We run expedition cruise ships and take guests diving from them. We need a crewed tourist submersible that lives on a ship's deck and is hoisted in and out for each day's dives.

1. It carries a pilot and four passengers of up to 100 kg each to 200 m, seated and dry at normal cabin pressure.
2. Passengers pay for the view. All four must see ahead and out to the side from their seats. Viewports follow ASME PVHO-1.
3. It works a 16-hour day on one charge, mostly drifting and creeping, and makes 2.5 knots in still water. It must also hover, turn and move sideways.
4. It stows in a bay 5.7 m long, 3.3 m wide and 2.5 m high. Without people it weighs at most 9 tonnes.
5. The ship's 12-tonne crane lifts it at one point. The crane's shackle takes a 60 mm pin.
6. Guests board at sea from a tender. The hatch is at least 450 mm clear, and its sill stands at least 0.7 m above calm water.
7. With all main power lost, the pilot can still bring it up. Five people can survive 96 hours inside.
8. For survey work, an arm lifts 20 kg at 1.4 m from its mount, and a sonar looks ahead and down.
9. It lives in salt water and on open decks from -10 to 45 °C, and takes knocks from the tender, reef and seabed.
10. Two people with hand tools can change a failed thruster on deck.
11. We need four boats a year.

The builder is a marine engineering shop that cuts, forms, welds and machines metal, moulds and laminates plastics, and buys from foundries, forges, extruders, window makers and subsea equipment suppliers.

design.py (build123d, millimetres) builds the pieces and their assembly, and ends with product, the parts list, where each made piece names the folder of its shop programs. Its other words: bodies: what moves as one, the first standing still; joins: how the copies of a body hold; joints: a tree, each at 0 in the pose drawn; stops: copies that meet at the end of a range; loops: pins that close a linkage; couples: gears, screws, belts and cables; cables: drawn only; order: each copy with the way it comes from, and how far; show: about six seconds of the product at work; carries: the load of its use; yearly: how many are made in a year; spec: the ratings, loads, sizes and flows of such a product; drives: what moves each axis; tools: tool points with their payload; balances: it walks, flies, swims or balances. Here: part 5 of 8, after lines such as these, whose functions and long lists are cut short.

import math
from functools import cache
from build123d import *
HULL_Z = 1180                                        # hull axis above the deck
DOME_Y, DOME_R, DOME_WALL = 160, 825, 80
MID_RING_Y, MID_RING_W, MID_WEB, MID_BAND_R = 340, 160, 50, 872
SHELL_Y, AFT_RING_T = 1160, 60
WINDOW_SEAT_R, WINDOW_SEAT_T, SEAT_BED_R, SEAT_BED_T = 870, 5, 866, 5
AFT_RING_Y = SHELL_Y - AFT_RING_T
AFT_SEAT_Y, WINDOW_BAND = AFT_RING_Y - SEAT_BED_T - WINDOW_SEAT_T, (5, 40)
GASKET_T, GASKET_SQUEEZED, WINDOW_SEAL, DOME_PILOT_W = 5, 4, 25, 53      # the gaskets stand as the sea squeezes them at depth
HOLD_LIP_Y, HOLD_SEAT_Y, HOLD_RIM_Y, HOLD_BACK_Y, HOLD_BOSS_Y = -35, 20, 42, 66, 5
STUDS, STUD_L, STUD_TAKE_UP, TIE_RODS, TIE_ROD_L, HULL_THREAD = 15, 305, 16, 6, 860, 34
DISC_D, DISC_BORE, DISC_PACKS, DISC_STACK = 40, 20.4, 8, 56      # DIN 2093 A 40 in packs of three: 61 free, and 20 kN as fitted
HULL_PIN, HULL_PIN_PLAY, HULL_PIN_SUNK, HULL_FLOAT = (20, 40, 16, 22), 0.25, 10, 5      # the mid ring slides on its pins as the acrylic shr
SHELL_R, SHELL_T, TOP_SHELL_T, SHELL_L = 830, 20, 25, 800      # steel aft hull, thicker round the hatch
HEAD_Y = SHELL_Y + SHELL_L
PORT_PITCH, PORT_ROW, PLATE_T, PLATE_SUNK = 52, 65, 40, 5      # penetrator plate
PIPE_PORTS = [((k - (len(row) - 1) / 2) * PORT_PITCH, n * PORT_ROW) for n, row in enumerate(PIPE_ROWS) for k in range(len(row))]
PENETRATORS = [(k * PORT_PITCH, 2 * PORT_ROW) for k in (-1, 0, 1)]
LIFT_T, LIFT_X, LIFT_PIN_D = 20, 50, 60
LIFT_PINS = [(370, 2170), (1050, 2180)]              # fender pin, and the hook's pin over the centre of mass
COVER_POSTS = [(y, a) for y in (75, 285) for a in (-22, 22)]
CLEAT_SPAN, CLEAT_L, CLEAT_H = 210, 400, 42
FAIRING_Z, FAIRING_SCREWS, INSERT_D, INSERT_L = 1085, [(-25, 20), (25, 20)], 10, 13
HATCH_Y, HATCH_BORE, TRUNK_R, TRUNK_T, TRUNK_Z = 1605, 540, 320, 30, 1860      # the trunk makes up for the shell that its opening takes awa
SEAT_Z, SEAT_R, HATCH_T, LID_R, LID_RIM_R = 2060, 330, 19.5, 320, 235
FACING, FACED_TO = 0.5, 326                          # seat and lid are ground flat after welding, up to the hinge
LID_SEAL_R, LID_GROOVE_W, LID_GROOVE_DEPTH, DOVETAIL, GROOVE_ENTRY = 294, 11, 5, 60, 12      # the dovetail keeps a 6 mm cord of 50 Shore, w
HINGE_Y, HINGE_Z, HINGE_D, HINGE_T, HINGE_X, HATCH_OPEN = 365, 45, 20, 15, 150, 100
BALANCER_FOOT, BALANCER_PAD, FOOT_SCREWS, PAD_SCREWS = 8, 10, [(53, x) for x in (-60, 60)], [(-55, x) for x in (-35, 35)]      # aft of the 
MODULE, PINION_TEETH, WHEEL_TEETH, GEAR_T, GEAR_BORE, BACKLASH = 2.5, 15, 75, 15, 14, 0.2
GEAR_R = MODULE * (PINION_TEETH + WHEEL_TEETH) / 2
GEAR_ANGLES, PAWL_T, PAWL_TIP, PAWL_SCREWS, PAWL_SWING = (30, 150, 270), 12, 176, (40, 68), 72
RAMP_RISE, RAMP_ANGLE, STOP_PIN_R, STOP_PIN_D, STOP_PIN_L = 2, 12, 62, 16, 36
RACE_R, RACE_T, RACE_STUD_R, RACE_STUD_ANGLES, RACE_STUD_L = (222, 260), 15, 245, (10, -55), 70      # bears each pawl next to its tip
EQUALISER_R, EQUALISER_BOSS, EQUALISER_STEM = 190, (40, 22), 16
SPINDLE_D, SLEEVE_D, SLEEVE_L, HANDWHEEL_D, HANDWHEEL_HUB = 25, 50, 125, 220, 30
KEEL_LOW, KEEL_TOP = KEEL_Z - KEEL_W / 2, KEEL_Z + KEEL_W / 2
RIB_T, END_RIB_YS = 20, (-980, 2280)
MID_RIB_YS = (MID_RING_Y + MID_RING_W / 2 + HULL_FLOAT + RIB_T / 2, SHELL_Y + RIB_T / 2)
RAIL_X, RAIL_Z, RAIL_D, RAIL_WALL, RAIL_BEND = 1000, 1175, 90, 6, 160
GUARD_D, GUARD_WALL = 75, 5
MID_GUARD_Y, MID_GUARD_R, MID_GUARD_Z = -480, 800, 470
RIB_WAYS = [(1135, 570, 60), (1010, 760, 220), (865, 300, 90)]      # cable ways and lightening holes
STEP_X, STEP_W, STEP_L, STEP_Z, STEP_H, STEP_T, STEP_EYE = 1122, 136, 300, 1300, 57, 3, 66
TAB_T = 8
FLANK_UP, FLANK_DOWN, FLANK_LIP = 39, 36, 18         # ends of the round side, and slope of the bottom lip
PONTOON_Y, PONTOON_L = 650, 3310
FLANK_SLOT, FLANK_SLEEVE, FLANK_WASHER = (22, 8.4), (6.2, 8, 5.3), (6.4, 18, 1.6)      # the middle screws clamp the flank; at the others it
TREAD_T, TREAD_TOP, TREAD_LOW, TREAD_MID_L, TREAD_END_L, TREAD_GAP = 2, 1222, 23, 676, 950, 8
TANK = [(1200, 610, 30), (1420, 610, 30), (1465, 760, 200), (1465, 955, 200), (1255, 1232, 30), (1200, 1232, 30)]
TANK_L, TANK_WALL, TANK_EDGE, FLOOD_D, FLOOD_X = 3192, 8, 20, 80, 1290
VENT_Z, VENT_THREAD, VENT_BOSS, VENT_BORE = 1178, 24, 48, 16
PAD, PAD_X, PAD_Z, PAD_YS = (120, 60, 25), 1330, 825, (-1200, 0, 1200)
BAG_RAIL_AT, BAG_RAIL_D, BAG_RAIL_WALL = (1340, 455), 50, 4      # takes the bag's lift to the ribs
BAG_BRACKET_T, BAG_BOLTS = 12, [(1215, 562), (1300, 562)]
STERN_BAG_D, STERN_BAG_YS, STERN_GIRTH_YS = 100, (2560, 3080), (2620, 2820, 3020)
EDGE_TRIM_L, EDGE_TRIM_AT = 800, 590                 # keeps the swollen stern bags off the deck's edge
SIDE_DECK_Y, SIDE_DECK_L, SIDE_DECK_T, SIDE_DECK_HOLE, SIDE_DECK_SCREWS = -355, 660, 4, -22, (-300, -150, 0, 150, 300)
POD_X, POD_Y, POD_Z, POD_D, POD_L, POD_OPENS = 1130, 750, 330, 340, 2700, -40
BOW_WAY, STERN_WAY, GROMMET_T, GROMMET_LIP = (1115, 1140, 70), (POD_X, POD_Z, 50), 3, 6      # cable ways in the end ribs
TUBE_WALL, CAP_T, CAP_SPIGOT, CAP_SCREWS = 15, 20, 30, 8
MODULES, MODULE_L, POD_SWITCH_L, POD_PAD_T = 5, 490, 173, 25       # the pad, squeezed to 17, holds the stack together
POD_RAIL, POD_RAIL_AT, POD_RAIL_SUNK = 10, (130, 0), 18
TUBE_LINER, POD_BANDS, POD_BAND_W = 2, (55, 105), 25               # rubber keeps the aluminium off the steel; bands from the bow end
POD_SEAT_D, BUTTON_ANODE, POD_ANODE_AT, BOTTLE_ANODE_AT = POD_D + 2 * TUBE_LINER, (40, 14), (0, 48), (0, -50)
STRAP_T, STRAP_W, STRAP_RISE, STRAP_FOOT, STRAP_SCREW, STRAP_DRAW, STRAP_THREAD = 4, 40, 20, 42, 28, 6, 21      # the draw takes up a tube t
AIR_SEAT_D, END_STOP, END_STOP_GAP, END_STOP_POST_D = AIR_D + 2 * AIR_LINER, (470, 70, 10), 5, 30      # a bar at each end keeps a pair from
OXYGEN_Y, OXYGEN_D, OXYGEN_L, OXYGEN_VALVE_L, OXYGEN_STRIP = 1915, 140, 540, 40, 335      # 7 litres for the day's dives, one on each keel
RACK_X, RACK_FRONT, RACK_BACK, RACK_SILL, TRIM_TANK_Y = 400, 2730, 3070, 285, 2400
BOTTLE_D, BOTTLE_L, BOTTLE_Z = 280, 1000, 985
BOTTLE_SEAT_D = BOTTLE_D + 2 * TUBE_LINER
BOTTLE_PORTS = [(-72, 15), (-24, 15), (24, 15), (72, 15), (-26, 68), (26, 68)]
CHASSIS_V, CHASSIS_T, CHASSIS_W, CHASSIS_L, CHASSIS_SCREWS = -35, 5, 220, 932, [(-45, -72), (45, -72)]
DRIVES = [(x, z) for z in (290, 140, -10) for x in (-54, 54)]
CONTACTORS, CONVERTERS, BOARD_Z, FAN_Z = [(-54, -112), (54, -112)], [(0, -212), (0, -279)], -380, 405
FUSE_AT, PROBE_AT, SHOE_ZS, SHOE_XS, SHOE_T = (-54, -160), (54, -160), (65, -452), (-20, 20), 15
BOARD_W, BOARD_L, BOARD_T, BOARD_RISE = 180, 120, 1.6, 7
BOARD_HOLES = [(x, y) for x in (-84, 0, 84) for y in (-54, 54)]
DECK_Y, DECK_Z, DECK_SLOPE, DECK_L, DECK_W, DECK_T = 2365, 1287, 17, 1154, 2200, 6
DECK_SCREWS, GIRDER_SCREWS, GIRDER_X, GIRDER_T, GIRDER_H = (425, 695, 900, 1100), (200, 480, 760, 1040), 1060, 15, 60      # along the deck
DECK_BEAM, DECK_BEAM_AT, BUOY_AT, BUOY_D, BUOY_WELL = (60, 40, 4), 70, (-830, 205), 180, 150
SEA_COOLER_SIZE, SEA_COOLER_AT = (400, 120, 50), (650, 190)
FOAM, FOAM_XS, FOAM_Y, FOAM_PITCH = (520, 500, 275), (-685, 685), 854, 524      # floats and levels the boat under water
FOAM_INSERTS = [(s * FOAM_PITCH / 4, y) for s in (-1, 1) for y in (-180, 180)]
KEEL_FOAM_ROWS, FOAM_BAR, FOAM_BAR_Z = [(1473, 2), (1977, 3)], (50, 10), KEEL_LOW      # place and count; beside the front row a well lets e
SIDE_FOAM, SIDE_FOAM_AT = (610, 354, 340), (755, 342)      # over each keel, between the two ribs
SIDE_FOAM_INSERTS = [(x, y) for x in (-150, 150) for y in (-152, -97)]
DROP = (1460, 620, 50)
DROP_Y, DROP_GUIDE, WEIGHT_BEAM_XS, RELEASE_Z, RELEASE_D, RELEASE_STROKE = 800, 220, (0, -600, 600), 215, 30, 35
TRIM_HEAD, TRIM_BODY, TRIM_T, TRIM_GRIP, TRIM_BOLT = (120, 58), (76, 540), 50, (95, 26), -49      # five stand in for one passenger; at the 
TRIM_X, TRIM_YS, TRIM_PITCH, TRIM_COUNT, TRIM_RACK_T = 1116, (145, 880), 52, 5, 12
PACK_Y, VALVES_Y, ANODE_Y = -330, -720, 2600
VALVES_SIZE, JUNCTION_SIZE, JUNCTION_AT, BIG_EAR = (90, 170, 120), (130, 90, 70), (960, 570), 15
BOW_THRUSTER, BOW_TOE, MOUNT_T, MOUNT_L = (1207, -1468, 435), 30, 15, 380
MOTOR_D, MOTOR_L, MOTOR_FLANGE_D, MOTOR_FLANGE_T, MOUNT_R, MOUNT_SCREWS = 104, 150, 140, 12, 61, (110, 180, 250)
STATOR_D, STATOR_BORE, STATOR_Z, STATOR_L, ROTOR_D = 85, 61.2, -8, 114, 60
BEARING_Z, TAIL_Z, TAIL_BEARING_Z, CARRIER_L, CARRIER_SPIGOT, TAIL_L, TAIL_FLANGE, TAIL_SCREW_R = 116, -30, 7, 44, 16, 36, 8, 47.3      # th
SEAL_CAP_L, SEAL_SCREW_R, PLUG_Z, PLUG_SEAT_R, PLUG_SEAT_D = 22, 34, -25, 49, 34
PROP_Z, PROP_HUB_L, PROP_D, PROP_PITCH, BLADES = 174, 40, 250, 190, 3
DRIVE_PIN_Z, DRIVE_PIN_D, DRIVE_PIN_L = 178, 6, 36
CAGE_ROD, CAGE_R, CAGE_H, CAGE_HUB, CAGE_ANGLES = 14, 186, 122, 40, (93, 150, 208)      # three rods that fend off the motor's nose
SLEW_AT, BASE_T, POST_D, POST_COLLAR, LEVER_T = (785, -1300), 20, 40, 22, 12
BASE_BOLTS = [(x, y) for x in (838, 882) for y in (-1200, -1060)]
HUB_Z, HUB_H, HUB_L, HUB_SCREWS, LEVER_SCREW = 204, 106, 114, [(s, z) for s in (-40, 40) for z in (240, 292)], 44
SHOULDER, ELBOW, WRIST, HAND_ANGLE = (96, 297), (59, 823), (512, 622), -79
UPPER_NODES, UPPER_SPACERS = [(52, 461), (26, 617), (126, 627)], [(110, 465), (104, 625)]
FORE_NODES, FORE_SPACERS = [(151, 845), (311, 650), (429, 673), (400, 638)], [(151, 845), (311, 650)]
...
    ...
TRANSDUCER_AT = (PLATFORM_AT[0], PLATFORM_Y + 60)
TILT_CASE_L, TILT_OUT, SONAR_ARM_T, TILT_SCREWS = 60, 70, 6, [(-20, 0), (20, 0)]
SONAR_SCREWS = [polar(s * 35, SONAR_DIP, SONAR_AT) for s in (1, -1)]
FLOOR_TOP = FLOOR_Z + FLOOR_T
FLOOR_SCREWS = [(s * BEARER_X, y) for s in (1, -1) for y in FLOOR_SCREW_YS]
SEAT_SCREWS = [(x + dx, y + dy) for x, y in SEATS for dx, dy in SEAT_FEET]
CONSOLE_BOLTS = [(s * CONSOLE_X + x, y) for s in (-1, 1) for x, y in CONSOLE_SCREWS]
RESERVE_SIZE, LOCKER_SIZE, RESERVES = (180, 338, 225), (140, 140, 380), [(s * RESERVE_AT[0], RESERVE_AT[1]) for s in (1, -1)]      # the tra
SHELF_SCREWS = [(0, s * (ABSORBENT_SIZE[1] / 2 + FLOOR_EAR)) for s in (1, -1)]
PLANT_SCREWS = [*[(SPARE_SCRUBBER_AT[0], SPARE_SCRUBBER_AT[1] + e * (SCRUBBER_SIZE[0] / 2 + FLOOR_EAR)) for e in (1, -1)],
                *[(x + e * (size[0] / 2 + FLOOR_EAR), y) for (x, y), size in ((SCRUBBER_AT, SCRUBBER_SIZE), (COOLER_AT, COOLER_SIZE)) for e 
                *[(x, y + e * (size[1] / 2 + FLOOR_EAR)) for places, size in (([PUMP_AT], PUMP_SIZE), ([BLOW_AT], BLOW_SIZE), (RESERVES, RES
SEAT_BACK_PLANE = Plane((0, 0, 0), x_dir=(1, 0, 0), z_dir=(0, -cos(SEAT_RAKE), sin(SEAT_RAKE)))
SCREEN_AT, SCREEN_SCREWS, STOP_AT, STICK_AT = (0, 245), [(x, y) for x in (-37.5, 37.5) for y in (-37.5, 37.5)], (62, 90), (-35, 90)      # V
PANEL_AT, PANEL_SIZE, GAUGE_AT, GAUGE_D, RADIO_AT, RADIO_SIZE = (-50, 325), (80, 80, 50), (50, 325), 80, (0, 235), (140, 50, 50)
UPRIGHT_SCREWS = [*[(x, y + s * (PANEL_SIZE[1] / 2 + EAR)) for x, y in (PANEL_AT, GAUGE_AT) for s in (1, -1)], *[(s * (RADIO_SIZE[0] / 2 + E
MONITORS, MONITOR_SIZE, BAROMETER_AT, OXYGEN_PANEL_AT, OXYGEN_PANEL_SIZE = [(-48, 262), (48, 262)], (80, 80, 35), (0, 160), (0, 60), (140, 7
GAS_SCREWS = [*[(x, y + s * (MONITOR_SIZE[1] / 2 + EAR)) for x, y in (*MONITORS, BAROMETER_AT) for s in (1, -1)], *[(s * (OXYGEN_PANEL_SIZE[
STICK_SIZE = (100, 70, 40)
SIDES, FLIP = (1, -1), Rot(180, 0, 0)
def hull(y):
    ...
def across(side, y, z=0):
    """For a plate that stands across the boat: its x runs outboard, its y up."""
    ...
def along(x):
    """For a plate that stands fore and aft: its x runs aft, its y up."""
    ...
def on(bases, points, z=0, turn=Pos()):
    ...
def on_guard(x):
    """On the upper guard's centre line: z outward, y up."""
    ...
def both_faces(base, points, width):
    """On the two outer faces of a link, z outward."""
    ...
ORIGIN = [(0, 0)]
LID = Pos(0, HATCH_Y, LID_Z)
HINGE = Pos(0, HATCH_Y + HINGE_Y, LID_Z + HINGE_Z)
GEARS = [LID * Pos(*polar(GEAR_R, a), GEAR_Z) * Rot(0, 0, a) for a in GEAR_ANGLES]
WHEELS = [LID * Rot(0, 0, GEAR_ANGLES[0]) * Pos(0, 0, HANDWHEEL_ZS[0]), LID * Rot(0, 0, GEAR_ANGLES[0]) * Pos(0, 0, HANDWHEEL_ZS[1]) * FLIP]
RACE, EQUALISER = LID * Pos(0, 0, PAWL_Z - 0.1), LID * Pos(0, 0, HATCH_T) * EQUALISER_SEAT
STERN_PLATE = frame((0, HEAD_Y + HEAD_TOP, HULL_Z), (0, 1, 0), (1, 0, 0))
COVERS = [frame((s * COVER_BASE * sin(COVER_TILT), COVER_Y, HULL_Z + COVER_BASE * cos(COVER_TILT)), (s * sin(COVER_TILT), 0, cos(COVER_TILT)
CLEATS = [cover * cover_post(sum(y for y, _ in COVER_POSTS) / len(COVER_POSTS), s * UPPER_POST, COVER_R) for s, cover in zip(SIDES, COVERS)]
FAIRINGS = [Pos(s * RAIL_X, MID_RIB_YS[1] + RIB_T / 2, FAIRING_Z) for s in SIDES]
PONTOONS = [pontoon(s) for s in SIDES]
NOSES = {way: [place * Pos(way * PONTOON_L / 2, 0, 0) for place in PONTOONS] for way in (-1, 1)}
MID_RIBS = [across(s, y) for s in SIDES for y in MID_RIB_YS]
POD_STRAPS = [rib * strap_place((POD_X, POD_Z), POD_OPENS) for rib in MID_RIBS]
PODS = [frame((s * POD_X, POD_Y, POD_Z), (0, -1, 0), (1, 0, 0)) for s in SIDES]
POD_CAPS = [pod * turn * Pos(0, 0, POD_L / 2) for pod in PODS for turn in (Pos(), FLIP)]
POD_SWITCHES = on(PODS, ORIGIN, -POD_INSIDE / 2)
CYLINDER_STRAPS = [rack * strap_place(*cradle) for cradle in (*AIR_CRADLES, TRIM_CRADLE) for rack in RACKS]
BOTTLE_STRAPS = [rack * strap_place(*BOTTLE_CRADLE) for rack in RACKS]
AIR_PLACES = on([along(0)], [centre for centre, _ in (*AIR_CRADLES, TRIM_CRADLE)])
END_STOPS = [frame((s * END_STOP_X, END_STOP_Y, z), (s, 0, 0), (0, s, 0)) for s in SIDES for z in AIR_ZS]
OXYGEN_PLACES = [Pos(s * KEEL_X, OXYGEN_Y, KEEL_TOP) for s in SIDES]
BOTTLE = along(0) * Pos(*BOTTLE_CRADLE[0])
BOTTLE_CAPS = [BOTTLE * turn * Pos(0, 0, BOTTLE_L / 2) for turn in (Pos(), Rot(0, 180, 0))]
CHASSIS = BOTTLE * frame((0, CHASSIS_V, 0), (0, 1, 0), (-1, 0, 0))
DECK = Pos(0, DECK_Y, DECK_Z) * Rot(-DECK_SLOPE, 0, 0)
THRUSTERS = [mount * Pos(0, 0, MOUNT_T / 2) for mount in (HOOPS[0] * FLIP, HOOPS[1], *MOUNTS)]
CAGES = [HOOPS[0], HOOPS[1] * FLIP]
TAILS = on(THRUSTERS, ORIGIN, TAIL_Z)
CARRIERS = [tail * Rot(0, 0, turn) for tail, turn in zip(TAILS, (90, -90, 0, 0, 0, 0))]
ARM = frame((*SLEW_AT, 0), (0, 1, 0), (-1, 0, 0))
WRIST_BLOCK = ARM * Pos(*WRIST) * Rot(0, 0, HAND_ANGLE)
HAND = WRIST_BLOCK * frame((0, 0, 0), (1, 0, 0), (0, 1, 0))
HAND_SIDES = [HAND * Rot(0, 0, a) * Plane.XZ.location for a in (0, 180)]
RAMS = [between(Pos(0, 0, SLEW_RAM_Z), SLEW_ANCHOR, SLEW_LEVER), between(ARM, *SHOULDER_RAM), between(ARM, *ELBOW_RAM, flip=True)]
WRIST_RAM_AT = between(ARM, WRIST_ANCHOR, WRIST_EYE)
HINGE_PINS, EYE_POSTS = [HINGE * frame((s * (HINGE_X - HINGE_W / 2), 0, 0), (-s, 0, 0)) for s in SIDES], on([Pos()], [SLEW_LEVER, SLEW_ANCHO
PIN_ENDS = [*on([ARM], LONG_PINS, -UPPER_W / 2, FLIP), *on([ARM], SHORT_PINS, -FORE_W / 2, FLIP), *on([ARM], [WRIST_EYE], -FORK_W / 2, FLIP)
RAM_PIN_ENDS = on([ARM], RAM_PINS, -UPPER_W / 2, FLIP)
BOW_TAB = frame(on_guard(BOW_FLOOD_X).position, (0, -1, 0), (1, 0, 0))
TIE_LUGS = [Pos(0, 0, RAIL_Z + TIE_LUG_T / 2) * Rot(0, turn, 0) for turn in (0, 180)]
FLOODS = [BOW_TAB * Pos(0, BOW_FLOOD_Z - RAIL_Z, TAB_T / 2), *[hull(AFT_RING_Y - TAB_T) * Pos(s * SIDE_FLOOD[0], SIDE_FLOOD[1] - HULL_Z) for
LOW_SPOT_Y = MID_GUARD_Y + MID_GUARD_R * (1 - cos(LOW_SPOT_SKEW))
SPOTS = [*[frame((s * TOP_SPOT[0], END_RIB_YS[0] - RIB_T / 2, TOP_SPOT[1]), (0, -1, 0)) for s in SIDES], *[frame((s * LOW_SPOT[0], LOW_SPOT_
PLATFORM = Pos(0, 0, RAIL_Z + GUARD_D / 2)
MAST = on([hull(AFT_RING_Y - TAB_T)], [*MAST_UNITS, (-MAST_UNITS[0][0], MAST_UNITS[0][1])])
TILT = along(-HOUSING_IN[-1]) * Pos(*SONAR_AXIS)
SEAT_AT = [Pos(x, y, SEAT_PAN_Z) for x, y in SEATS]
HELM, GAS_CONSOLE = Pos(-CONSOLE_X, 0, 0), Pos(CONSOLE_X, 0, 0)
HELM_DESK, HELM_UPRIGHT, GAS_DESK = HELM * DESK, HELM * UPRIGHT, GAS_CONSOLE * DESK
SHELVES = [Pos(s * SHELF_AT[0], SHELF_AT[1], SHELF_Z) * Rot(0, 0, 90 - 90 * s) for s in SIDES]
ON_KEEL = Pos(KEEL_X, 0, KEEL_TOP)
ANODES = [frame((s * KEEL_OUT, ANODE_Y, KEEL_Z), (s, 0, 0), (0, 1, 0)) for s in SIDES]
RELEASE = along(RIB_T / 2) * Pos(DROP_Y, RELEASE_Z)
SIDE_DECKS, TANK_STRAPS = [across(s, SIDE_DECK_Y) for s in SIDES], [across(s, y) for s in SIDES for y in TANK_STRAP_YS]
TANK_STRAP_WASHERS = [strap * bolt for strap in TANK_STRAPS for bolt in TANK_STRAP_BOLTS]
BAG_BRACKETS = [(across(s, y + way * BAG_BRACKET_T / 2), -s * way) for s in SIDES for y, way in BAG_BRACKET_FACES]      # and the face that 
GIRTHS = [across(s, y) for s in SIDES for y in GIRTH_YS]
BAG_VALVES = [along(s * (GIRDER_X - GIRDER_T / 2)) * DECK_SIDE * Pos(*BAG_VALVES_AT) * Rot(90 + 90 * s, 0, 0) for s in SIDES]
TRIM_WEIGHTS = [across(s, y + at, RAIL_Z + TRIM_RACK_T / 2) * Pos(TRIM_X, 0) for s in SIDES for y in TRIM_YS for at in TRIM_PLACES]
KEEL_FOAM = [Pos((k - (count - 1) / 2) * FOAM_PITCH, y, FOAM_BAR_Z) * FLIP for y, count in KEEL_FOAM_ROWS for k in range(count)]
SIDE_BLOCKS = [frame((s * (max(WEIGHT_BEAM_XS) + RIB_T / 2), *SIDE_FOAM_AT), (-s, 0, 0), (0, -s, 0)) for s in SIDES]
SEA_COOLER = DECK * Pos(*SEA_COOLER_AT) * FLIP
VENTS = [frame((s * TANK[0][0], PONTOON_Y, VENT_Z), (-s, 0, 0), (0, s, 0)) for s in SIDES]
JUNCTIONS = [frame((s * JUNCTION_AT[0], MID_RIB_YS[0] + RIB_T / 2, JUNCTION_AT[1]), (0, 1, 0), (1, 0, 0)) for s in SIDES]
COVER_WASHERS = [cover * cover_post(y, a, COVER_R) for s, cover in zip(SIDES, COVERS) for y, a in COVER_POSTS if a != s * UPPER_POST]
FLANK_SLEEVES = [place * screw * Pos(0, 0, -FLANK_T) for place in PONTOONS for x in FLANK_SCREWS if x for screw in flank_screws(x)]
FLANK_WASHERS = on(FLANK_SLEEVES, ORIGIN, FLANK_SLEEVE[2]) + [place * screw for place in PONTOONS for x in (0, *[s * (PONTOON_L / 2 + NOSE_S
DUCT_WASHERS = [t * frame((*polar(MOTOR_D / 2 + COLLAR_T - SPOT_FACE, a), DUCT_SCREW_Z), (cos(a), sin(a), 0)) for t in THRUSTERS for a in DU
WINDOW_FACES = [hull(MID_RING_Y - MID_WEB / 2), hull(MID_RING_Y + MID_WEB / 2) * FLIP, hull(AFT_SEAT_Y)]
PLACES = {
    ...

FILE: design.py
    "Cable duct": [frame((s * RIB_WAYS[0][0], MID_RIB_YS[1] + RIB_T / 2, RIB_WAYS[0][1]), (0, 1, 0)) for s in SIDES],
    "Cage rod": [cage * Rot(0, 0, s * angle) for s, cage in zip(SIDES, CAGES) for angle in CAGE_ANGLES], "Cage hub": on(CAGES, ORIGIN, CAGE_H),
    **{name: [across(s, PONTOON_Y) * frame((*centre, 0), (s * sin(slope), -s * cos(slope), 0), (0, 0, -s)) for s in SIDES]
       for name, centre, slope in (("Top stringer", TOP_STRINGER, 0), ("Stringer", LIP_STRINGER, FLANK_LIP))},
    "Side deck": SIDE_DECKS, "Side deck screw": [deck * frame((*SIDE_DECK_BOLT, y), (0, 1, 0)) for deck in SIDE_DECKS for y in SIDE_DECK_SCREWS],
    "Step": [Pos(s * STEP_X, y, STEP_Z) for s in SIDES for y in (END_RIB_YS[0] + (STEP_L - RIB_T) / 2, END_RIB_YS[1] - (STEP_L - RIB_T) / 2)],
    "Bow flood tab": [BOW_TAB],
    "Spot tab": [across(s, LOW_SPOT_Y, MID_GUARD_Z) * Pos(LOW_SPOT[0], 0) for s in SIDES],
    "Tie lug": TIE_LUGS, "Lug eye": on(TIE_LUGS, [LUG_EYE_AT], -TIE_LUG_T / 2),
    "Platform": [PLATFORM],
    "Cable band": [on_guard(x) * Rot(0, 90, 0) * Pos(0, 0, -6) for x in CLAMP_XS],
    "Rib grommet": on(MID_RIBS, RIB_WAYS[:1]), "Loom grommet": on(MID_RIBS, RIB_WAYS[1:2]),
    "Bow grommet": on([across(s, END_RIB_YS[0]) for s in SIDES], [BOW_WAY]), "Stern grommet": on([across(s, END_RIB_YS[1]) for s in SIDES], [STERN_WAY]),
    "Anode": ANODES, "Anode screw": on(ANODES, [(x, 0) for x in ANODE_BOLTS], 4),
    "Deck girder": [along(s * GIRDER_X) for s in SIDES], "Deck beam": [along(GIRDER_T / 2 - GIRDER_X) * DECK_SIDE * Pos(DECK_BEAM_AT, -DECK_BEAM[1] / 2)],
    "Aft deck": [DECK], "Deck screw": on([DECK], DECK_BOLTS, DECK_T), "Sea cooler": [SEA_COOLER], "Cooler screw": on([SEA_COOLER], SEA_COOLER_SCREWS, EAR_T),
    "Buoyancy block": on([DECK], [(x, FOAM_Y) for x in FOAM_XS]) + KEEL_FOAM, "Block screw": on([DECK], FOAM_SCREWS, DECK_T),
    "Foam bar": [Pos(x, 0, FOAM_BAR_Z) for x in FOAM_BAR_XS[1:-1]], "Short foam bar": [Pos(s * FOAM_BAR_XS[-1], 0, FOAM_BAR_Z) for s in SIDES], "Foam bar screw": on(KEEL_FOAM, FOAM_INSERTS, FOAM_BAR[1]),
    "Side block": SIDE_BLOCKS, "Side block screw": on(SIDE_BLOCKS, SIDE_FOAM_INSERTS, RIB_T),
    "Marker buoy": on([DECK], [BUOY_AT], DECK_T), "Buoy float": on([DECK], [BUOY_AT], DECK_T), "Buoy screw": on([DECK], BUOY_SCREWS, DECK_T + 6),
    "Drop weight": [Pos(0, DROP_Y, KEEL_TOP - DROP[2] / 2)],
    "Weight lug": [along(s * (RIB_T + 0.3)) * Pos(DROP_Y + at, RELEASE_Z) for s, at in ((-1, 0), (1, -DROP_GUIDE), (1, DROP_GUIDE))],
    "Release case": [RELEASE], "Release pin": [RELEASE], "Release screw": on([RELEASE], [(x, 0) for x in RELEASE_SCREWS], 12),
    "Trim rack": [Pos(s * TRIM_X, y, RAIL_Z) * Rot(0, 0, 90 - 90 * s) for s in SIDES for y in TRIM_YS],
    "Trim weight": TRIM_WEIGHTS, "Trim bolt": [weight * frame((TRIM_BOLT, TRIM_HEAD[1], 0), (0, 1, 0)) for weight in TRIM_WEIGHTS],
    # hull
    "Aft ring": [hull(SHELL_Y)], "Shell hub": [hull(SHELL_Y) * Rot(0, 0, turn) for turn in (0, 180)], "Upper shell": [hull(SHELL_Y)], "Lower shell": [hull(SHELL_Y) * Rot(0, 0, 180)],
    "Dished end": [hull(HEAD_Y) * FLIP], "Penetrator plate": [STERN_PLATE], "Hull penetrator": on([STERN_PLATE], PENETRATORS, PLATE_T - PLATE_SUNK),
    "Pipe penetrator": on([STERN_PLATE], PIPE_PORTS, PLATE_T - PLATE_SUNK), "Hull valve": on([STERN_PLATE], PIPE_PORTS, -PLATE_SUNK, FLIP),
    "Lifting cheek": [along(s * LIFT_X) for s in SIDES], "Lifting pin": on([along(0)], LIFT_PINS),
    "Hull gasket": [hull(MID_RING_Y - MID_WEB / 2), hull(MID_RING_Y + MID_WEB / 2 + GASKET_T), hull(AFT_SEAT_Y)],
    "Clear cylinder": [hull(AFT_SEAT_Y - GASKET_SQUEEZED)], "Mid ring": [hull(MID_RING_Y)], "Window seal": [hull(MID_RING_Y + MID_WEB / 2 + WINDOW_SEAL), hull(AFT_SEAT_Y)],
    "Window seat": on(WINDOW_FACES, ORIGIN, -WINDOW_SEAT_T), "Seat bed": on(WINDOW_FACES, ORIGIN, -WINDOW_SEAT_T - SEAT_BED_T),
    "Window band": [hull(AFT_RING_Y) * Rot(0, 0, turn) for turn in (0, 180)], "Dome pilot": [hull(MID_RING_Y - MID_WEB / 2 - GASKET_T)],
    "Tie rod": on([hull(MID_RING_Y + MID_RING_W / 2 - HULL_THREAD)], ROD_POINTS), "Disc springs": on([hull(SHELL_Y)], ROD_POINTS, 0, FLIP),
    "Tie rod nut": on([hull(SHELL_Y + DISC_STACK)], ROD_POINTS, 0, FLIP),
    "Dome": [hull(DOME_Y)], "Dome gasket": [hull(0)], "Hold down ring": [hull(0)],
    "Dome stud": on([hull(MID_RING_Y - MID_RING_W / 2 + HULL_THREAD - STUD_L)], STUD_POINTS), "Dome nut": on([hull(HOLD_BOSS_Y)], STUD_POINTS),
    "Hull pin": on([hull(MID_RIB_YS[0] + RIB_T / 2 + HULL_FLOAT)], MOUNT_POINTS, 0, FLIP),
    "Hull washer": on([hull(MID_RIB_YS[1] + RIB_T / 2)], MOUNT_POINTS, 0, FLIP), "Hull bolt": on([hull(MID_RIB_YS[1] + RIB_T / 2 + WASHER[20][2])], MOUNT_POINTS, 0, FLIP),
    "Cover post": [cover * cover_post(y, a, SHELL_R) for cover in COVERS for y, a in COVER_POSTS],
    "Aft cover": COVERS,
    "Cover washer": COVER_WASHERS, "Cover screw": on(COVER_WASHERS, ORIGIN, WASHER[8][2]),
    "Cleat": CLEATS, "Cleat screw": on(CLEATS, [(s * CLEAT_SPAN / 2, 0) for s in SIDES], CLEAT_H),
    "Rail fairing": FAIRINGS, "Fairing insert": [place * frame((x, 0, z), (0, 1, 0)) for place in FAIRINGS for x, z in FAIRING_SCREWS],
    "Fairing screw": [place * frame((x, -RIB_T, z), (0, -1, 0)) for place in FAIRINGS for x, z in FAIRING_SCREWS],
    # hatch
    "Trunk": [Pos(0, HATCH_Y, TRUNK_Z)], "Hatch seat": [Pos(0, HATCH_Y, SEAT_Z)],
    "Seat lug": [HINGE * along(s * HINGE_X + e * (HINGE_W - HINGE_T) / 2) for s in SIDES for e in SIDES], "Lid lug": [HINGE * along(s * HINGE_X) for s in SIDES],
    "Hinge pin": HINGE_PINS, "Balancer case": [HINGE * along(0)], "Balancer arm": [HINGE * along(0)],
    "Balancer screw": [LID * Pos(x, HINGE_Y + aft, z) for screws, z in ((FOOT_SCREWS, FACING + BALANCER_FOOT), (PAD_SCREWS, HATCH_T + BALANCER_PAD)) for aft, x in screws],
    "Hatch ring": [LID], "Hatch dome": [LID * Pos(0, 0, HATCH_T)], "Hatch sleeve": [LID], "Hatch seal": [LID * Pos(0, 0, LID_GROOVE_DEPTH / 2)],
    "Hatch spindle": [LID * Rot(0, 0, GEAR_ANGLES[0])], "Spindle seal": [LID * Pos(0, 0, SPINDLE_SEAL_Z)],
    "Handwheel": WHEELS, "Handwheel pin": [wheel * frame((-20, 0, HANDWHEEL_HUB / 3), (1, 0, 0)) for wheel in WHEELS],
    "Lock gear": GEARS, "Gear bush": GEARS, "Gear washer": on(GEARS, ORIGIN, GEAR_T + 0.2), "Gear axle": on(GEARS, ORIGIN, -GEAR_AXLE[1] - GEAR_Z, FLIP),
    "Stop pin": on([LID], [polar(GEAR_R - STOP_PIN_R, a) for a in GEAR_ANGLES], HATCH_T - STOP_PIN_L),
    "Pawl": on(GEARS, ORIGIN, PAWL_Z - GEAR_Z), "Pawl screw": on(GEARS, [(x, 0) for x in PAWL_SCREWS], PAWL_Z - GEAR_Z, FLIP),
    "Pawl race": [RACE], "Race stud": on([LID], RACE_STUDS, 12), "Race nut": on([RACE], RACE_STUDS) + on([RACE], RACE_STUDS, -RACE_T, FLIP),
    "Valve boss": [EQUALISER], "Equalising valve": on([EQUALISER], ORIGIN, EQUALISER_BOSS[1]),
    # pontoons
    "Ballast tank": [across(s, PONTOON_Y) for s in SIDES],
    "Tank pad": [place for s in SIDES for place in (*[frame((s * TANK[2][0], PONTOON_Y + y, PAD_Z), (s, 0, 0), (0, 1, 0)) for y in PAD_YS],
                                                    *[frame((s * PAD_X, PONTOON_Y + e * TANK_L / 2, PAD_Z), (0, e, 0), (0, 0, 1)) for e in SIDES])],
    "Tank strap": TANK_STRAPS, "Tank strap washer": TANK_STRAP_WASHERS, "Tank strap screw": on(TANK_STRAP_WASHERS, ORIGIN, WASHER[8][2]),
    "Bag bracket": [bracket for bracket, _ in BAG_BRACKETS], "Bag bolt": [bracket * frame((*p, face * BAG_BRACKET_T / 2), (0, 0, face)) for bracket, face in BAG_BRACKETS for p in BAG_BOLTS],
    "Bag rail": [frame((s * BAG_RAIL_AT[0], BAG_RAIL_YS[0], BAG_RAIL_AT[1]), (0, 1, 0)) for s in SIDES],
    "Surface bag": [across(s, sum(BAG_YS) / 2) for s in SIDES], "Bag girth": GIRTHS, "Girth bolt": [girth * GIRTH_BOLT for girth in GIRTHS],
    "Stern bag": [frame((s * STERN_BAG_AT[0], STERN_BAG_YS[0], STERN_BAG_AT[1]), (0, 1, 0)) for s in SIDES], "Stern girth": [across(s, y) for s in SIDES for y in STERN_GIRTH_YS],
    "Bag valves": BAG_VALVES, "Bag valve screw": on(BAG_VALVES, BAG_VALVES_SCREWS, EAR_T),
    "Edge trim": [DECK * across(s, EDGE_TRIM_AT) * Pos(DECK_W / 2, 0) for s in SIDES],
    "Vent boss": VENTS, "Vent valve": on(VENTS, ORIGIN, VENT_BOSS),
    "Pontoon flank": PONTOONS, "Left nose": NOSES[-1], "Right nose": NOSES[1],
    "Flank sleeve": FLANK_SLEEVES, "Flank washer": FLANK_WASHERS, "Flank screw": on(FLANK_WASHERS, ORIGIN, FLANK_WASHER[2]),
    "Middle tread": on(PONTOONS, [(s * (TREAD_MID_L + TREAD_GAP) / 2, 0) for s in SIDES]),
    "Left tread": on(PONTOONS, [(-TREAD_MID_L - 1.5 * TREAD_GAP - TREAD_END_L / 2, 0)]), "Right tread": on(PONTOONS, [(TREAD_MID_L + 1.5 * TREAD_GAP + TREAD_END_L / 2, 0)]),
    # batteries, gas, electronics
    "Battery pod": PODS, "Pod rail": on(PODS, [POD_RAIL_AT]), "Pod switch": POD_SWITCHES, "Pod pad": on(PODS, ORIGIN, POD_INSIDE / 2, FLIP),
    "Battery module": [switch * Pos(0, 0, POD_SWITCH_L + k * MODULE_L) for switch in POD_SWITCHES for k in range(MODULES)],
    "Pod liner": [pod * Pos(0, 0, POD_Y - y - STRAP_W / 2) for pod in PODS for y in MID_RIB_YS], "Pod band": [pod * Pos(0, 0, POD_L / 2 - at - POD_BAND_W) for pod in PODS for at in POD_BANDS],
    "Bottle liner": [BOTTLE * Pos(0, 0, s * RACK_X - STRAP_W / 2) for s in SIDES], "Cap anode": on(POD_CAPS, [POD_ANODE_AT], CAP_T + POD_CAP_CROWN) + on(BOTTLE_CAPS, [BOTTLE_ANODE_AT], CAP_T),
    "Pod collar": POD_CAPS, "Pod cap": POD_CAPS, "Pod seal": on(POD_CAPS, ORIGIN, CAP_SEAL_Z), "Pod screw": on(POD_CAPS, cap_screws(POD_D), CAP_T),
    "Relief valve": on(POD_CAPS[::2], ORIGIN, CAP_T + POD_CAP_CROWN), "Pod connector": on(POD_CAPS[1::2], ORIGIN, CAP_T + POD_CAP_CROWN),
    "Pod strap": POD_STRAPS, "Cylinder strap": CYLINDER_STRAPS, "Bottle strap": BOTTLE_STRAPS,
    "Strap screw": [strap * screw * Pos(0, 0, STRAP_DRAW + STRAP_T) for straps, d in ((POD_STRAPS, POD_SEAT_D), (CYLINDER_STRAPS, AIR_SEAT_D), (BOTTLE_STRAPS, BOTTLE_SEAT_D)) for strap in straps for screw in strap_screws(d)],
    "Air cylinder": AIR_PLACES[:2], "Reserve oxygen": AIR_PLACES[2:4], "Trim tank": AIR_PLACES[4:],
    "Cylinder liner": [place * Pos(0, 0, s * RACK_X - STRAP_W / 2) for place in AIR_PLACES for s in SIDES],
    "Stop post": on(END_STOPS, ORIGIN, -END_STOP_POST_L), "Cylinder stop": END_STOPS, "Stop bolt": on(END_STOPS, ORIGIN, END_STOP[2]),
    "Oxygen cylinder": OXYGEN_PLACES, "Cradle screw": on(OXYGEN_PLACES, [(0, s * OXYGEN_STRIP) for s in SIDES], EAR_T),
    "Pressure transducer": [place * AIR_PORT for place in AIR_PLACES] + [place * OXYGEN_PORT for place in OXYGEN_PLACES],
    "Electronics bottle": [BOTTLE], "Bottle collar": BOTTLE_CAPS, "Bottle cap": BOTTLE_CAPS, "Bottle seal": on(BOTTLE_CAPS, ORIGIN, CAP_SEAL_Z), "Bottle screw": on(BOTTLE_CAPS, cap_screws(BOTTLE_D), CAP_T),
    "Bottle connector": on(BOTTLE_CAPS, BOTTLE_PORTS, CAP_T),
    "Chassis": [CHASSIS], "Chassis screw": on(BOTTLE_CAPS[:1], CHASSIS_SCREWS, -CAP_SPIGOT - CHASSIS_T, FLIP),
    "Motor drive": on([CHASSIS], DRIVES), "Contactor": on([CHASSIS], CONTACTORS), "Converter": on([CHASSIS], CONVERTERS), "Blower": on([CHASSIS], [(0, FAN_Z)]),
    "Pack fuse": on([CHASSIS], [FUSE_AT]), "Leak probe": on([CHASSIS], [PROBE_AT]), "Unit screw": on([CHASSIS], CHASSIS_TAPS, EAR_T),
    "Chassis shoe": [BOTTLE * Pos(0, 0, z) for z in SHOE_ZS], "Shoe screw": on([CHASSIS], [(x, z) for z in SHOE_ZS for x in SHOE_XS]),

    "Switch board": on([CHASSIS], [(0, BOARD_Z)], BOARD_RISE),
    "Standoff": on([CHASSIS * Pos(0, BOARD_Z)], BOARD_HOLES, -CHASSIS_T), "Board screw": on([CHASSIS * Pos(0, BOARD_Z)], BOARD_HOLES, BOARD_RISE + BOARD_T),
    "Power pack": on([ON_KEEL], [(0, PACK_Y)]), "Pack screw": on([ON_KEEL * Pos(0, PACK_Y)], PACK_BOLTS, 10),
    "Valve block": on([ON_KEEL], [(0, VALVES_Y)]), "Valve screw": on([ON_KEEL * Pos(0, VALVES_Y)], VALVE_BOLTS, EAR_T),
    "Junction box": JUNCTIONS, "Junction screw": on(JUNCTIONS, [(x - JUNCTION_AT[0], 0) for x, _ in JUNCTION_SCREWS], EAR_T),
    # thrusters
    "Motor housing": THRUSTERS, "Stator": on(THRUSTERS, ORIGIN, STATOR_Z), "Rotor": on(THRUSTERS, ORIGIN, STATOR_Z), "Thruster shaft": THRUSTERS,
    "Bearing outer ring": [t * Pos(0, 0, BEARING_Z + 12 * k) for t in THRUSTERS for k in range(2)], "Bearing inner ring": [t * Pos(0, 0, BEARING_Z + 12 * k) for t in THRUSTERS for k in range(2)],
    "Tail bearing outer ring": on(TAILS, ORIGIN, TAIL_BEARING_Z), "Tail bearing inner ring": on(TAILS, ORIGIN, TAIL_BEARING_Z),
    "Bearing carrier": CARRIERS, "Carrier seal": on(TAILS, ORIGIN, 7.1), "Diaphragm": on(TAILS, ORIGIN, -CARRIER_L), "Tail cap": on(TAILS, ORIGIN, -CARRIER_L),
    "Tail screw": on(TAILS, TAIL_SCREWS, -CARRIER_L - TAIL_FLANGE, FLIP), "Oil plug": [place for carrier, t in zip(CARRIERS, THRUSTERS) for place in (carrier * FILL_PORT, t * BLEED_PORT)],
    "Thruster connector": [t * frame((PLUG_SEAT_R, 0, PLUG_Z), (1, 0, 0), (0, 1, 0)) for t in CARRIERS],
    "Seal cap": THRUSTERS, "Cap seal": on(THRUSTERS, ORIGIN, SEAL_SPIGOT + 4.8), "Shaft seal": on(THRUSTERS, ORIGIN, MOTOR_L + SEAL_CAP_L - 8), "Seal cap screw": on(THRUSTERS, SEAL_SCREWS, MOTOR_L + 6),
    "Duct": THRUSTERS, "Duct washer": DUCT_WASHERS, "Duct screw": on(DUCT_WASHERS, ORIGIN, WASHER[6][2]),
    "Drive pin": [t * frame((-DRIVE_PIN_L / 2, 0, DRIVE_PIN_Z), (1, 0, 0)) for t in THRUSTERS], "Propeller": THRUSTERS,
    "Spinner": on(THRUSTERS, ORIGIN, PROP_Z + PROP_HUB_L), "Spinner screw": on(THRUSTERS, ORIGIN, PROP_Z + PROP_HUB_L + 12),
    "Mount screw": on(THRUSTERS, [polar(MOUNT_R, a) for a in MOUNT_SCREWS], -MOUNT_T, FLIP),
    # arm
    "Arm base": [Pos(0, 0, KEEL_TOP)], "Base bolt": on([Pos()], BASE_BOLTS, KEEL_TOP + BASE_T), "Slew post": [Pos(*SLEW_AT)],
    "Turret hub": [Pos(*SLEW_AT, HUB_Z)], "Slew bush": [Pos(*SLEW_AT, HUB_Z) * FLIP, Pos(*SLEW_AT, HUB_Z + HUB_H)],
    "Post washer": [Pos(*SLEW_AT, POST_TOP)], "Post bolt": [Pos(*SLEW_AT, POST_TOP + 4)],
    "Slew lever": [Pos(*SLEW_AT, HUB_Z)], "Lever screw": on([Pos(*SLEW_AT)], [(s * LEVER_SCREW, 0) for s in SIDES], HUB_Z - LEVER_T, FLIP),
    "Turret cheek": [ARM * Pos(0, 0, s * (INNER_W + FORE_W) / 4) for s in SIDES], "Cheek screw": both_faces(ARM, HUB_SCREWS, FORE_W),
    "Lever post": EYE_POSTS[:1], "Anchor post": EYE_POSTS[1:],
    "Ram barrel": [RAMS[0][0]], "Ram rod": [RAMS[0][1]], "Shoulder ram barrel": [RAMS[1][0]], "Shoulder ram rod": [RAMS[1][1]],
    "Elbow ram barrel": [RAMS[2][0]], "Elbow ram rod": [RAMS[2][1]], "Wrist ram barrel": [WRIST_RAM_AT[0]], "Wrist ram rod": [WRIST_RAM_AT[1]],
    "Upper liner": [ARM * Pos(0, 0, s * (UPPER_IN + LINER_T) / 2) for s in SIDES], "Upper truss": [ARM * Pos(0, 0, s * (UPPER_W - UPPER_T) / 2) for s in SIDES],
    "Forearm liner": [ARM * Pos(0, 0, s * (INNER_W + LINER_T) / 2) for s in SIDES], "Forearm truss": [ARM * Pos(0, 0, s * (FORE_W - FORE_T) / 2) for s in SIDES],
    "Upper spacer": on([ARM], UPPER_SPACERS), "Forearm spacer": on([ARM], FORE_SPACERS),
    "Spacer screw": [*both_faces(ARM, UPPER_SPACERS, UPPER_W), *both_faces(ARM, FORE_SPACERS, FORE_W)],
    "Pivot bush": [*both_faces(ARM, [SHOULDER, ELBOW], FORE_W), *both_faces(ARM, [WRIST], WRIST_W)],
    "Long pin": on([ARM], LONG_PINS, UPPER_W / 2), "Ram pin": on([ARM], RAM_PINS, UPPER_W / 2), "Short pin": on([ARM], SHORT_PINS, FORE_W / 2), "Fork pin": on([ARM], [WRIST_EYE], FORK_W / 2),
    "Eye bush": on([RAMS[0][0], RAMS[0][1], RAMS[1][0], RAMS[2][1], WRIST_RAM_AT[0]], ORIGIN, -EYE_W / 2), "Ram bush": on([RAMS[1][1], RAMS[2][0]], ORIGIN, -EYE_W / 2),
    "Pin washer": PIN_ENDS, "Ram pin washer": RAM_PIN_ENDS, "Pin screw": on(PIN_ENDS + RAM_PIN_ENDS, ORIGIN, 2),
    "Long sleeve": both_faces(ARM, RAM_PINS, EYE_W + 0.2), "Short sleeve": both_faces(ARM, SHORT_PINS[:3], EYE_W + 0.2),
    "Wrist block": [WRIST_BLOCK], "Rotator case": [HAND], "Rotator output": [HAND], "Rotator screw": on([HAND], WRIST_SCREWS, WRIST_FOOT - WRIST_FOOT_T, FLIP),
    "Jaw barrel": [HAND], "Jaw rod": [HAND], "Jaw screw": on([HAND], JAW_FLANGE_SCREWS, JAW_RAM_Z + JAW_FLANGE_T),
    "Jaw dowel": on([HAND], [(JAW_FLANGE_R, 0)], JAW_RAM_Z - 7), "Port seal": on([HAND], [(0, y) for y in JAW_PORTS], JAW_PORT_Z - JAW_PORT_SEAT[1] / 2),
    "Palm": [HAND], "Palm screw": on([HAND], [(x, 0) for x in JAW_RAM_SCREWS], PALM_Z + PALM_T),
    "Palm plate": on(HAND_SIDES, ORIGIN, (PALM_W + PALM_PLATE_T) / 2), "Palm plate screw": on(HAND_SIDES, [(x, PALM_Z + PALM_T / 2) for x in PALM_SCREWS], PALM_W / 2 + PALM_PLATE_T),
    "Finger": on(HAND_SIDES, [(FINGER_X, FINGER_Z)]), "Finger pivot": on(HAND_SIDES, [(FINGER_X, FINGER_Z)], PALM_W / 2 + PALM_PLATE_T),
    "Pivot nut": on(HAND_SIDES, [(FINGER_X, FINGER_Z)], -PALM_W / 2 - PALM_PLATE_T, FLIP), "Cross pin": on(HAND_SIDES[:1], [(0, FINGER_Z)], -18),
    # lamps and sensors
    "Floodlight": FLOODS, "Flood lens": FLOODS, "Flood screw": on(FLOODS, [(0, y) for y in FLOOD_SCREWS], -TAB_T, FLIP),
    "Side flood tab": [across(s, AFT_RING_Y - TAB_T / 2, HULL_Z) for s in SIDES], "Mast tab": [across(s, AFT_RING_Y - TAB_T / 2, HULL_Z) for s in SIDES],
    "Tab screw": on([hull(AFT_RING_Y - TAB_T)], [(s * x, y) for s in SIDES for x, y in SIDE_TAB_POINTS + MAST_POINTS]),
    "Flasher": MAST[:1], "Flasher lens": MAST[:1], "Telephone transducer": MAST[1:2], "Aerial": MAST[2:], "Mast screw": on(MAST, ORIGIN, -TAB_T, FLIP),
    "Spotlight": SPOTS, "Spot lens": SPOTS, "Top spot screw": on(SPOTS[:2], ORIGIN, -RIB_T, FLIP),
    "Lamp screw": [*on(SPOTS[2:], ORIGIN, -TAB_T, FLIP), *on([PLATFORM], [TRANSDUCER_AT], 0, FLIP)],
    "Tracking transducer": on([PLATFORM], [TRANSDUCER_AT], TAB_T), "Hydrophone": on([PLATFORM], [HYDROPHONE_AT]), "Hydrophone nut": on([PLATFORM], [HYDROPHONE_AT], TAB_T),
    "Tilt case": [TILT], "Tilt output": [TILT], "Tilt screw": on([TILT], ROTATOR_SCREWS, 8),
    "Sonar arm": on([TILT], ORIGIN, TILT_OUT), "Sonar head": on([TILT], [SONAR_AT], TILT_OUT + SONAR_ARM_T, Rot(0, 0, SONAR_DIP)),
    "Sonar screw": [*on([TILT], TILT_SCREWS, TILT_OUT + SONAR_ARM_T), *on([TILT], SONAR_SCREWS, TILT_OUT, FLIP)],
    # cabin
    "Floor web": [hull(y) for y in FLOOR_WEB_YS],
    "Floor bearer": [frame((s * BEARER_X, BEARER_BACK, FLOOR_Z - BEARER_H / 2), (0, -1, 0), (1, 0, 0)) for s in SIDES],
    "Floor": [Pos(0, 0, FLOOR_Z + FLOOR_T / 2)], "Floor screw": on([Pos()], FLOOR_SCREWS, FLOOR_TOP),
    "Seat base": on([Pos()], SEATS, FLOOR_TOP), "Seat shell": SEAT_AT, "Seat cushion": SEAT_AT, "Seat back": [seat * SEAT_BACK_PLANE.location for seat in SEAT_AT],
    "Seat screw": on([Pos()], [*SEAT_SCREWS, *CONSOLE_BOLTS], FLOOR_TOP + SEAT_T),
    "Grab handle": [seat * SEAT_BACK_PLANE.location * Pos(0, 0, -SEAT_SHELL_T - GRAB_D / 2) * Rot(0, 180 * (x > 0), 0) for seat, (x, _) in zip(SEAT_AT, SEATS[:-1])],
    "Power panel": on([HELM_UPRIGHT], [PANEL_AT]), "Depth gauge": on([HELM_UPRIGHT], [GAUGE_AT]), "Telephone set": on([HELM_UPRIGHT], [RADIO_AT]), "Panel screw": on([HELM_UPRIGHT], UPRIGHT_SCREWS, EAR_T),
    "Console": [HELM], "Touch screen": on([HELM_DESK], [SCREEN_AT]), "Screen screw": on([HELM_DESK * Pos(*SCREEN_AT)], SCREEN_SCREWS, -CONSOLE_T, FLIP),
    "Hand controller": on([HELM_DESK], [STICK_AT]), "Controller screw": on([HELM_DESK * Pos(*STICK_AT)], [(0, s * (STICK_SIZE[1] / 2 + EAR)) for s in SIDES], EAR_T),
    "Stop button": on([HELM_DESK], [STOP_AT]), "Stop button nut": on([HELM_DESK], [STOP_AT], -CONSOLE_T, FLIP),
    "Gas console": [GAS_CONSOLE], "Gas monitor": on([GAS_DESK], MONITORS), "Barometer": on([GAS_DESK], [BAROMETER_AT]), "Oxygen panel": on([GAS_DESK], [OXYGEN_PANEL_AT]),
    "Monitor screw": on([GAS_DESK], GAS_SCREWS, EAR_T),
    "Side shelf": on(SHELVES, ORIGIN, -SHELF_T / 2), "Absorbent locker": SHELVES, "Shelf screw": on(SHELVES, SHELF_SCREWS, EAR_T),
    "Scrubber": [Pos(*SCRUBBER_AT, FLOOR_TOP), Pos(*SPARE_SCRUBBER_AT, FLOOR_TOP) * Rot(0, 0, 90)], "Air cooler": [Pos(*COOLER_AT, FLOOR_TOP)],
    "Emergency battery": on([Pos()], RESERVES, FLOOR_TOP), "Blow panel": [Pos(*BLOW_AT, FLOOR_TOP)], "Breathing sets": [Pos(*LOCKER_AT, FLOOR_TOP)],
    "Hand pump": [Pos(*PUMP_AT, FLOOR_TOP)], "Plant screw": on([Pos()], PLANT_SCREWS, FLOOR_TOP + EAR_T),
}


def placed(name, piece):
    return [place * piece for place in PLACES[name]]


if __name__ == "__main__":
    assembly = Compound(children=[
        *placed("Port keel", make_port_keel()),  # Port keel
        *placed("Starboard keel", make_starboard_keel()),  # Starboard keel
        *placed("Skid", make_skid()),  # Skid
        *placed("Cross member", make_cross_member()),  # Cross member
        *placed("Keel cap", make_keel_cap()),  # Keel cap
        *placed("Corner plate", make_corner_plate()),  # Corner plate
        *placed("Port housing", make_port_housing()),  # Port housing
        *placed("Starboard housing", make_starboard_housing()),  # Starboard housing
        *placed("Wing plate", make_wing_plate()),  # Wing plate
        *placed("Bumper", make_bumper()),  # Bumper
        *placed("Bumper washer", make_ring(*WASHER[8])),  # Bumper washer
        *placed("Bumper bolt", make_screw("ISO4017", 8, 20)),  # Bumper bolt
        *placed("Housing bolt", make_screw("ISO4017", 8, 16)),  # Housing bolt
        *placed("Mid rib", make_mid_rib()),  # Mid rib
        *placed("Aft rib", make_aft_rib()),  # Aft rib
        *placed("End rib", make_end_rib()),  # End rib
        *placed("Port rail", make_port_rail()),  # Port rail
        *placed("Starboard rail", make_starboard_rail()),  # Starboard rail
        *placed("Rail cap", make_rail_cap()),  # Rail cap
        *placed("Rail doubler", make_rail_doubler()),  # Rail doubler
        *placed("Upper guard", make_upper_guard()),  # Upper guard
        *placed("Middle guard", make_middle_guard()),  # Middle guard
        *placed("Lower guard", make_lower_guard()),  # Lower guard
        *placed("Stern guard", make_stern_guard()),  # Stern guard
        *placed("Guard lug", make_guard_lug()),  # Guard lug
        *placed("Port strut", make_port_strut()),  # Port strut
        *placed("Starboard strut", make_starboard_strut()),  # Starboard strut
        *placed("Stern post", make_stern_post()),  # Stern post
        *placed("Rack", make_rack()),  # Rack
        *placed("Weight beam", make_weight_beam()),  # Weight beam
        *placed("Thruster hoop", make_thruster_hoop()),  # Thruster hoop
        *placed("Thruster mount", make_thruster_mount()),  # Thruster mount
        *placed("Mount gusset", make_mount_gusset()),  # Mount gusset
        *placed("Cable duct", make_cable_duct()),  # Cable duct
        *placed("Cage rod", make_cage_rod()),  # Cage rod
        *placed("Cage hub", make_cage_hub()),  # Cage hub
        *placed("Stringer", make_stringer()),  # Stringer
        *placed("Top stringer", make_top_stringer()),  # Top stringer
        *placed("Side deck", make_side_deck()),  # Side deck
        *placed("Side deck screw", make_screw("ISO7380", 6, 12)),  # Side deck screw
        *placed("Step", make_step()),  # Step
        *placed("Bow flood tab", make_bow_flood_tab()),  # Bow flood tab
        *placed("Spot tab", make_spot_tab()),  # Spot tab
        *placed("Tie lug", make_tie_lug()),  # Tie lug
        *placed("Lug eye", make_ring(*LUG_EYE, TIE_LUG_T)),  # Lug eye
        *placed("Platform", make_platform()),  # Platform
        *placed("Cable band", make_ring(GUARD_D, GUARD_D + 3, 12)),  # Cable band
        *placed("Rib grommet", make_grommet(RIB_WAYS[0])),  # Rib grommet
        *placed("Loom grommet", make_grommet(RIB_WAYS[1])),  # Loom grommet
        *placed("Bow grommet", make_grommet(BOW_WAY)),  # Bow grommet
        *placed("Stern grommet", make_grommet(STERN_WAY)),  # Stern grommet
        *placed("Anode", make_anode()),  # Anode
        *placed("Anode screw", make_screw("ISO4762", 10, 16)),  # Anode screw
        *placed("Deck girder", make_deck_girder()),  # Deck girder
        *placed("Deck beam", make_deck_beam()),  # Deck beam
        *placed("Aft deck", make_aft_deck()),  # Aft deck
        *placed("Deck screw", make_screw("ISO7380", 8, 20)),  # Deck screw
        *placed("Sea cooler", make_boxed_unit(SEA_COOLER_SIZE, 0, 6, BIG_EAR)),  # Sea cooler
        *placed("Cooler screw", make_screw("ISO4762", 6, 10)),  # Cooler screw
        *placed("Buoyancy block", make_buoyancy_block()),  # Buoyancy block
        *placed("Block screw", make_screw("ISO7380", 8, 20)),  # Block screw
        *placed("Foam bar", make_foam_bar()),  # Foam bar
        *placed("Short foam bar", make_short_foam_bar()),  # Short foam bar
        *placed("Foam bar screw", make_screw("ISO7380", 8, 25)),  # Foam bar screw
        *placed("Side block", make_buoyancy_block(SIDE_FOAM, SIDE_FOAM_INSERTS)),  # Side block
        *placed("Side block screw", make_screw("ISO4762", 8, 35)),  # Side block screw
        *placed("Marker buoy", make_marker_buoy()),  # Marker buoy
        *placed("Buoy float", make_buoy_float()),  # Buoy float
        *placed("Buoy screw", make_screw("ISO4762", 6, 12)),  # Buoy screw
        *placed("Drop weight", make_drop_weight()),  # Drop weight
        *placed("Weight lug", make_weight_lug()),  # Weight lug
        *placed("Release case", make_release_case()),  # Release case
        *placed("Release pin", make_release_pin()),  # Release pin
        *placed("Release screw", make_screw("ISO4762", 10, 30)),  # Release screw
        *placed("Trim rack", make_trim_rack()),  # Trim rack
        *placed("Trim weight", make_trim_weight()),  # Trim weight
        *placed("Trim bolt", make_screw("ISO4762", 8, 70)),  # Trim bolt
        *placed("Aft ring", make_aft_ring()),  # Aft ring
        *placed("Shell hub", make_shell_hub()),  # Shell hub
        *placed("Upper shell", make_upper_shell()),  # Upper shell
        *placed("Lower shell", make_lower_shell()),  # Lower shell
        *placed("Dished end", make_dished_end()),  # Dished end
        *placed("Penetrator plate", make_penetrator_plate()),  # Penetrator plate
        *placed("Hull penetrator", make_connector()),  # Hull penetrator
        *placed("Pipe penetrator", make_pipe_penetrator()),  # Pipe penetrator
        *placed("Hull valve", make_hull_valve()),  # Hull valve
        *placed("Lifting cheek", make_lifting_cheek()),  # Lifting cheek
        *placed("Lifting pin", make_lifting_pin()),  # Lifting pin
        *placed("Hull gasket", make_hull_gasket()),  # Hull gasket
        *placed("Window seat", make_window_seat()),  # Window seat
        *placed("Seat bed", make_seat_bed()),  # Seat bed
        *placed("Clear cylinder", make_clear_cylinder()),  # Clear cylinder
        *placed("Mid ring", make_mid_ring()),  # Mid ring
        *placed("Window seal", make_window_seal()),  # Window seal
        *placed("Window band", make_window_band()),  # Window band
        *placed("Dome pilot", make_dome_pilot()),  # Dome pilot
        *placed("Tie rod", make_threaded_rod(20, TIE_ROD_L)),  # Tie rod
        *placed("Disc springs", make_disc_springs()),  # Disc springs
        *placed("Tie rod nut", make_nut(20, NUT_H[20])),  # Tie rod nut
        *placed("Dome", make_dome()),  # Dome
        *placed("Dome gasket", make_dome_gasket()),  # Dome gasket
        *placed("Hold down ring", make_hold_down_ring()),  # Hold down ring
        *placed("Dome stud", make_threaded_rod(16, STUD_L)),  # Dome stud
        *placed("Dome nut", make_nut(16, 12.8, domed=True)),  # Dome nut
        *placed("Hull pin", make_shoulder_screw(*HULL_PIN)),  # Hull pin
        *placed("Hull washer", make_ring(*WASHER[20])),  # Hull washer
        *placed("Hull bolt", make_shoulder_screw(*HULL_PIN)),  # Hull bolt
        *placed("Cover post", make_cover_post()),  # Cover post
        *placed("Aft cover", make_aft_cover()),  # Aft cover
        *placed("Cover washer", make_ring(*WASHER[8])),  # Cover washer
        *placed("Cover screw", make_screw("ISO7380", 8, 20)),  # Cover screw
        *placed("Cleat", make_cleat()),  # Cleat
        *placed("Cleat screw", make_screw("ISO4762", 8, 65)),  # Cleat screw
        *placed("Rail fairing", make_rail_fairing()),  # Rail fairing
        *placed("Fairing insert", make_ring(8, INSERT_D, INSERT_L)),  # Fairing insert
        *placed("Fairing screw", make_screw("ISO4762", 8, 35)),  # Fairing screw
        *placed("Trunk", make_trunk()),  # Trunk
        *placed("Hatch seat", make_hatch_seat()),  # Hatch seat
        *placed("Seat lug", make_seat_lug()),  # Seat lug
        *placed("Lid lug", make_lid_lug()),  # Lid lug
        *placed("Hinge pin", make_hinge_pin()),  # Hinge pin
        *placed("Balancer case", make_balancer_case()),  # Balancer case
        *placed("Balancer arm", make_balancer_arm()),  # Balancer arm
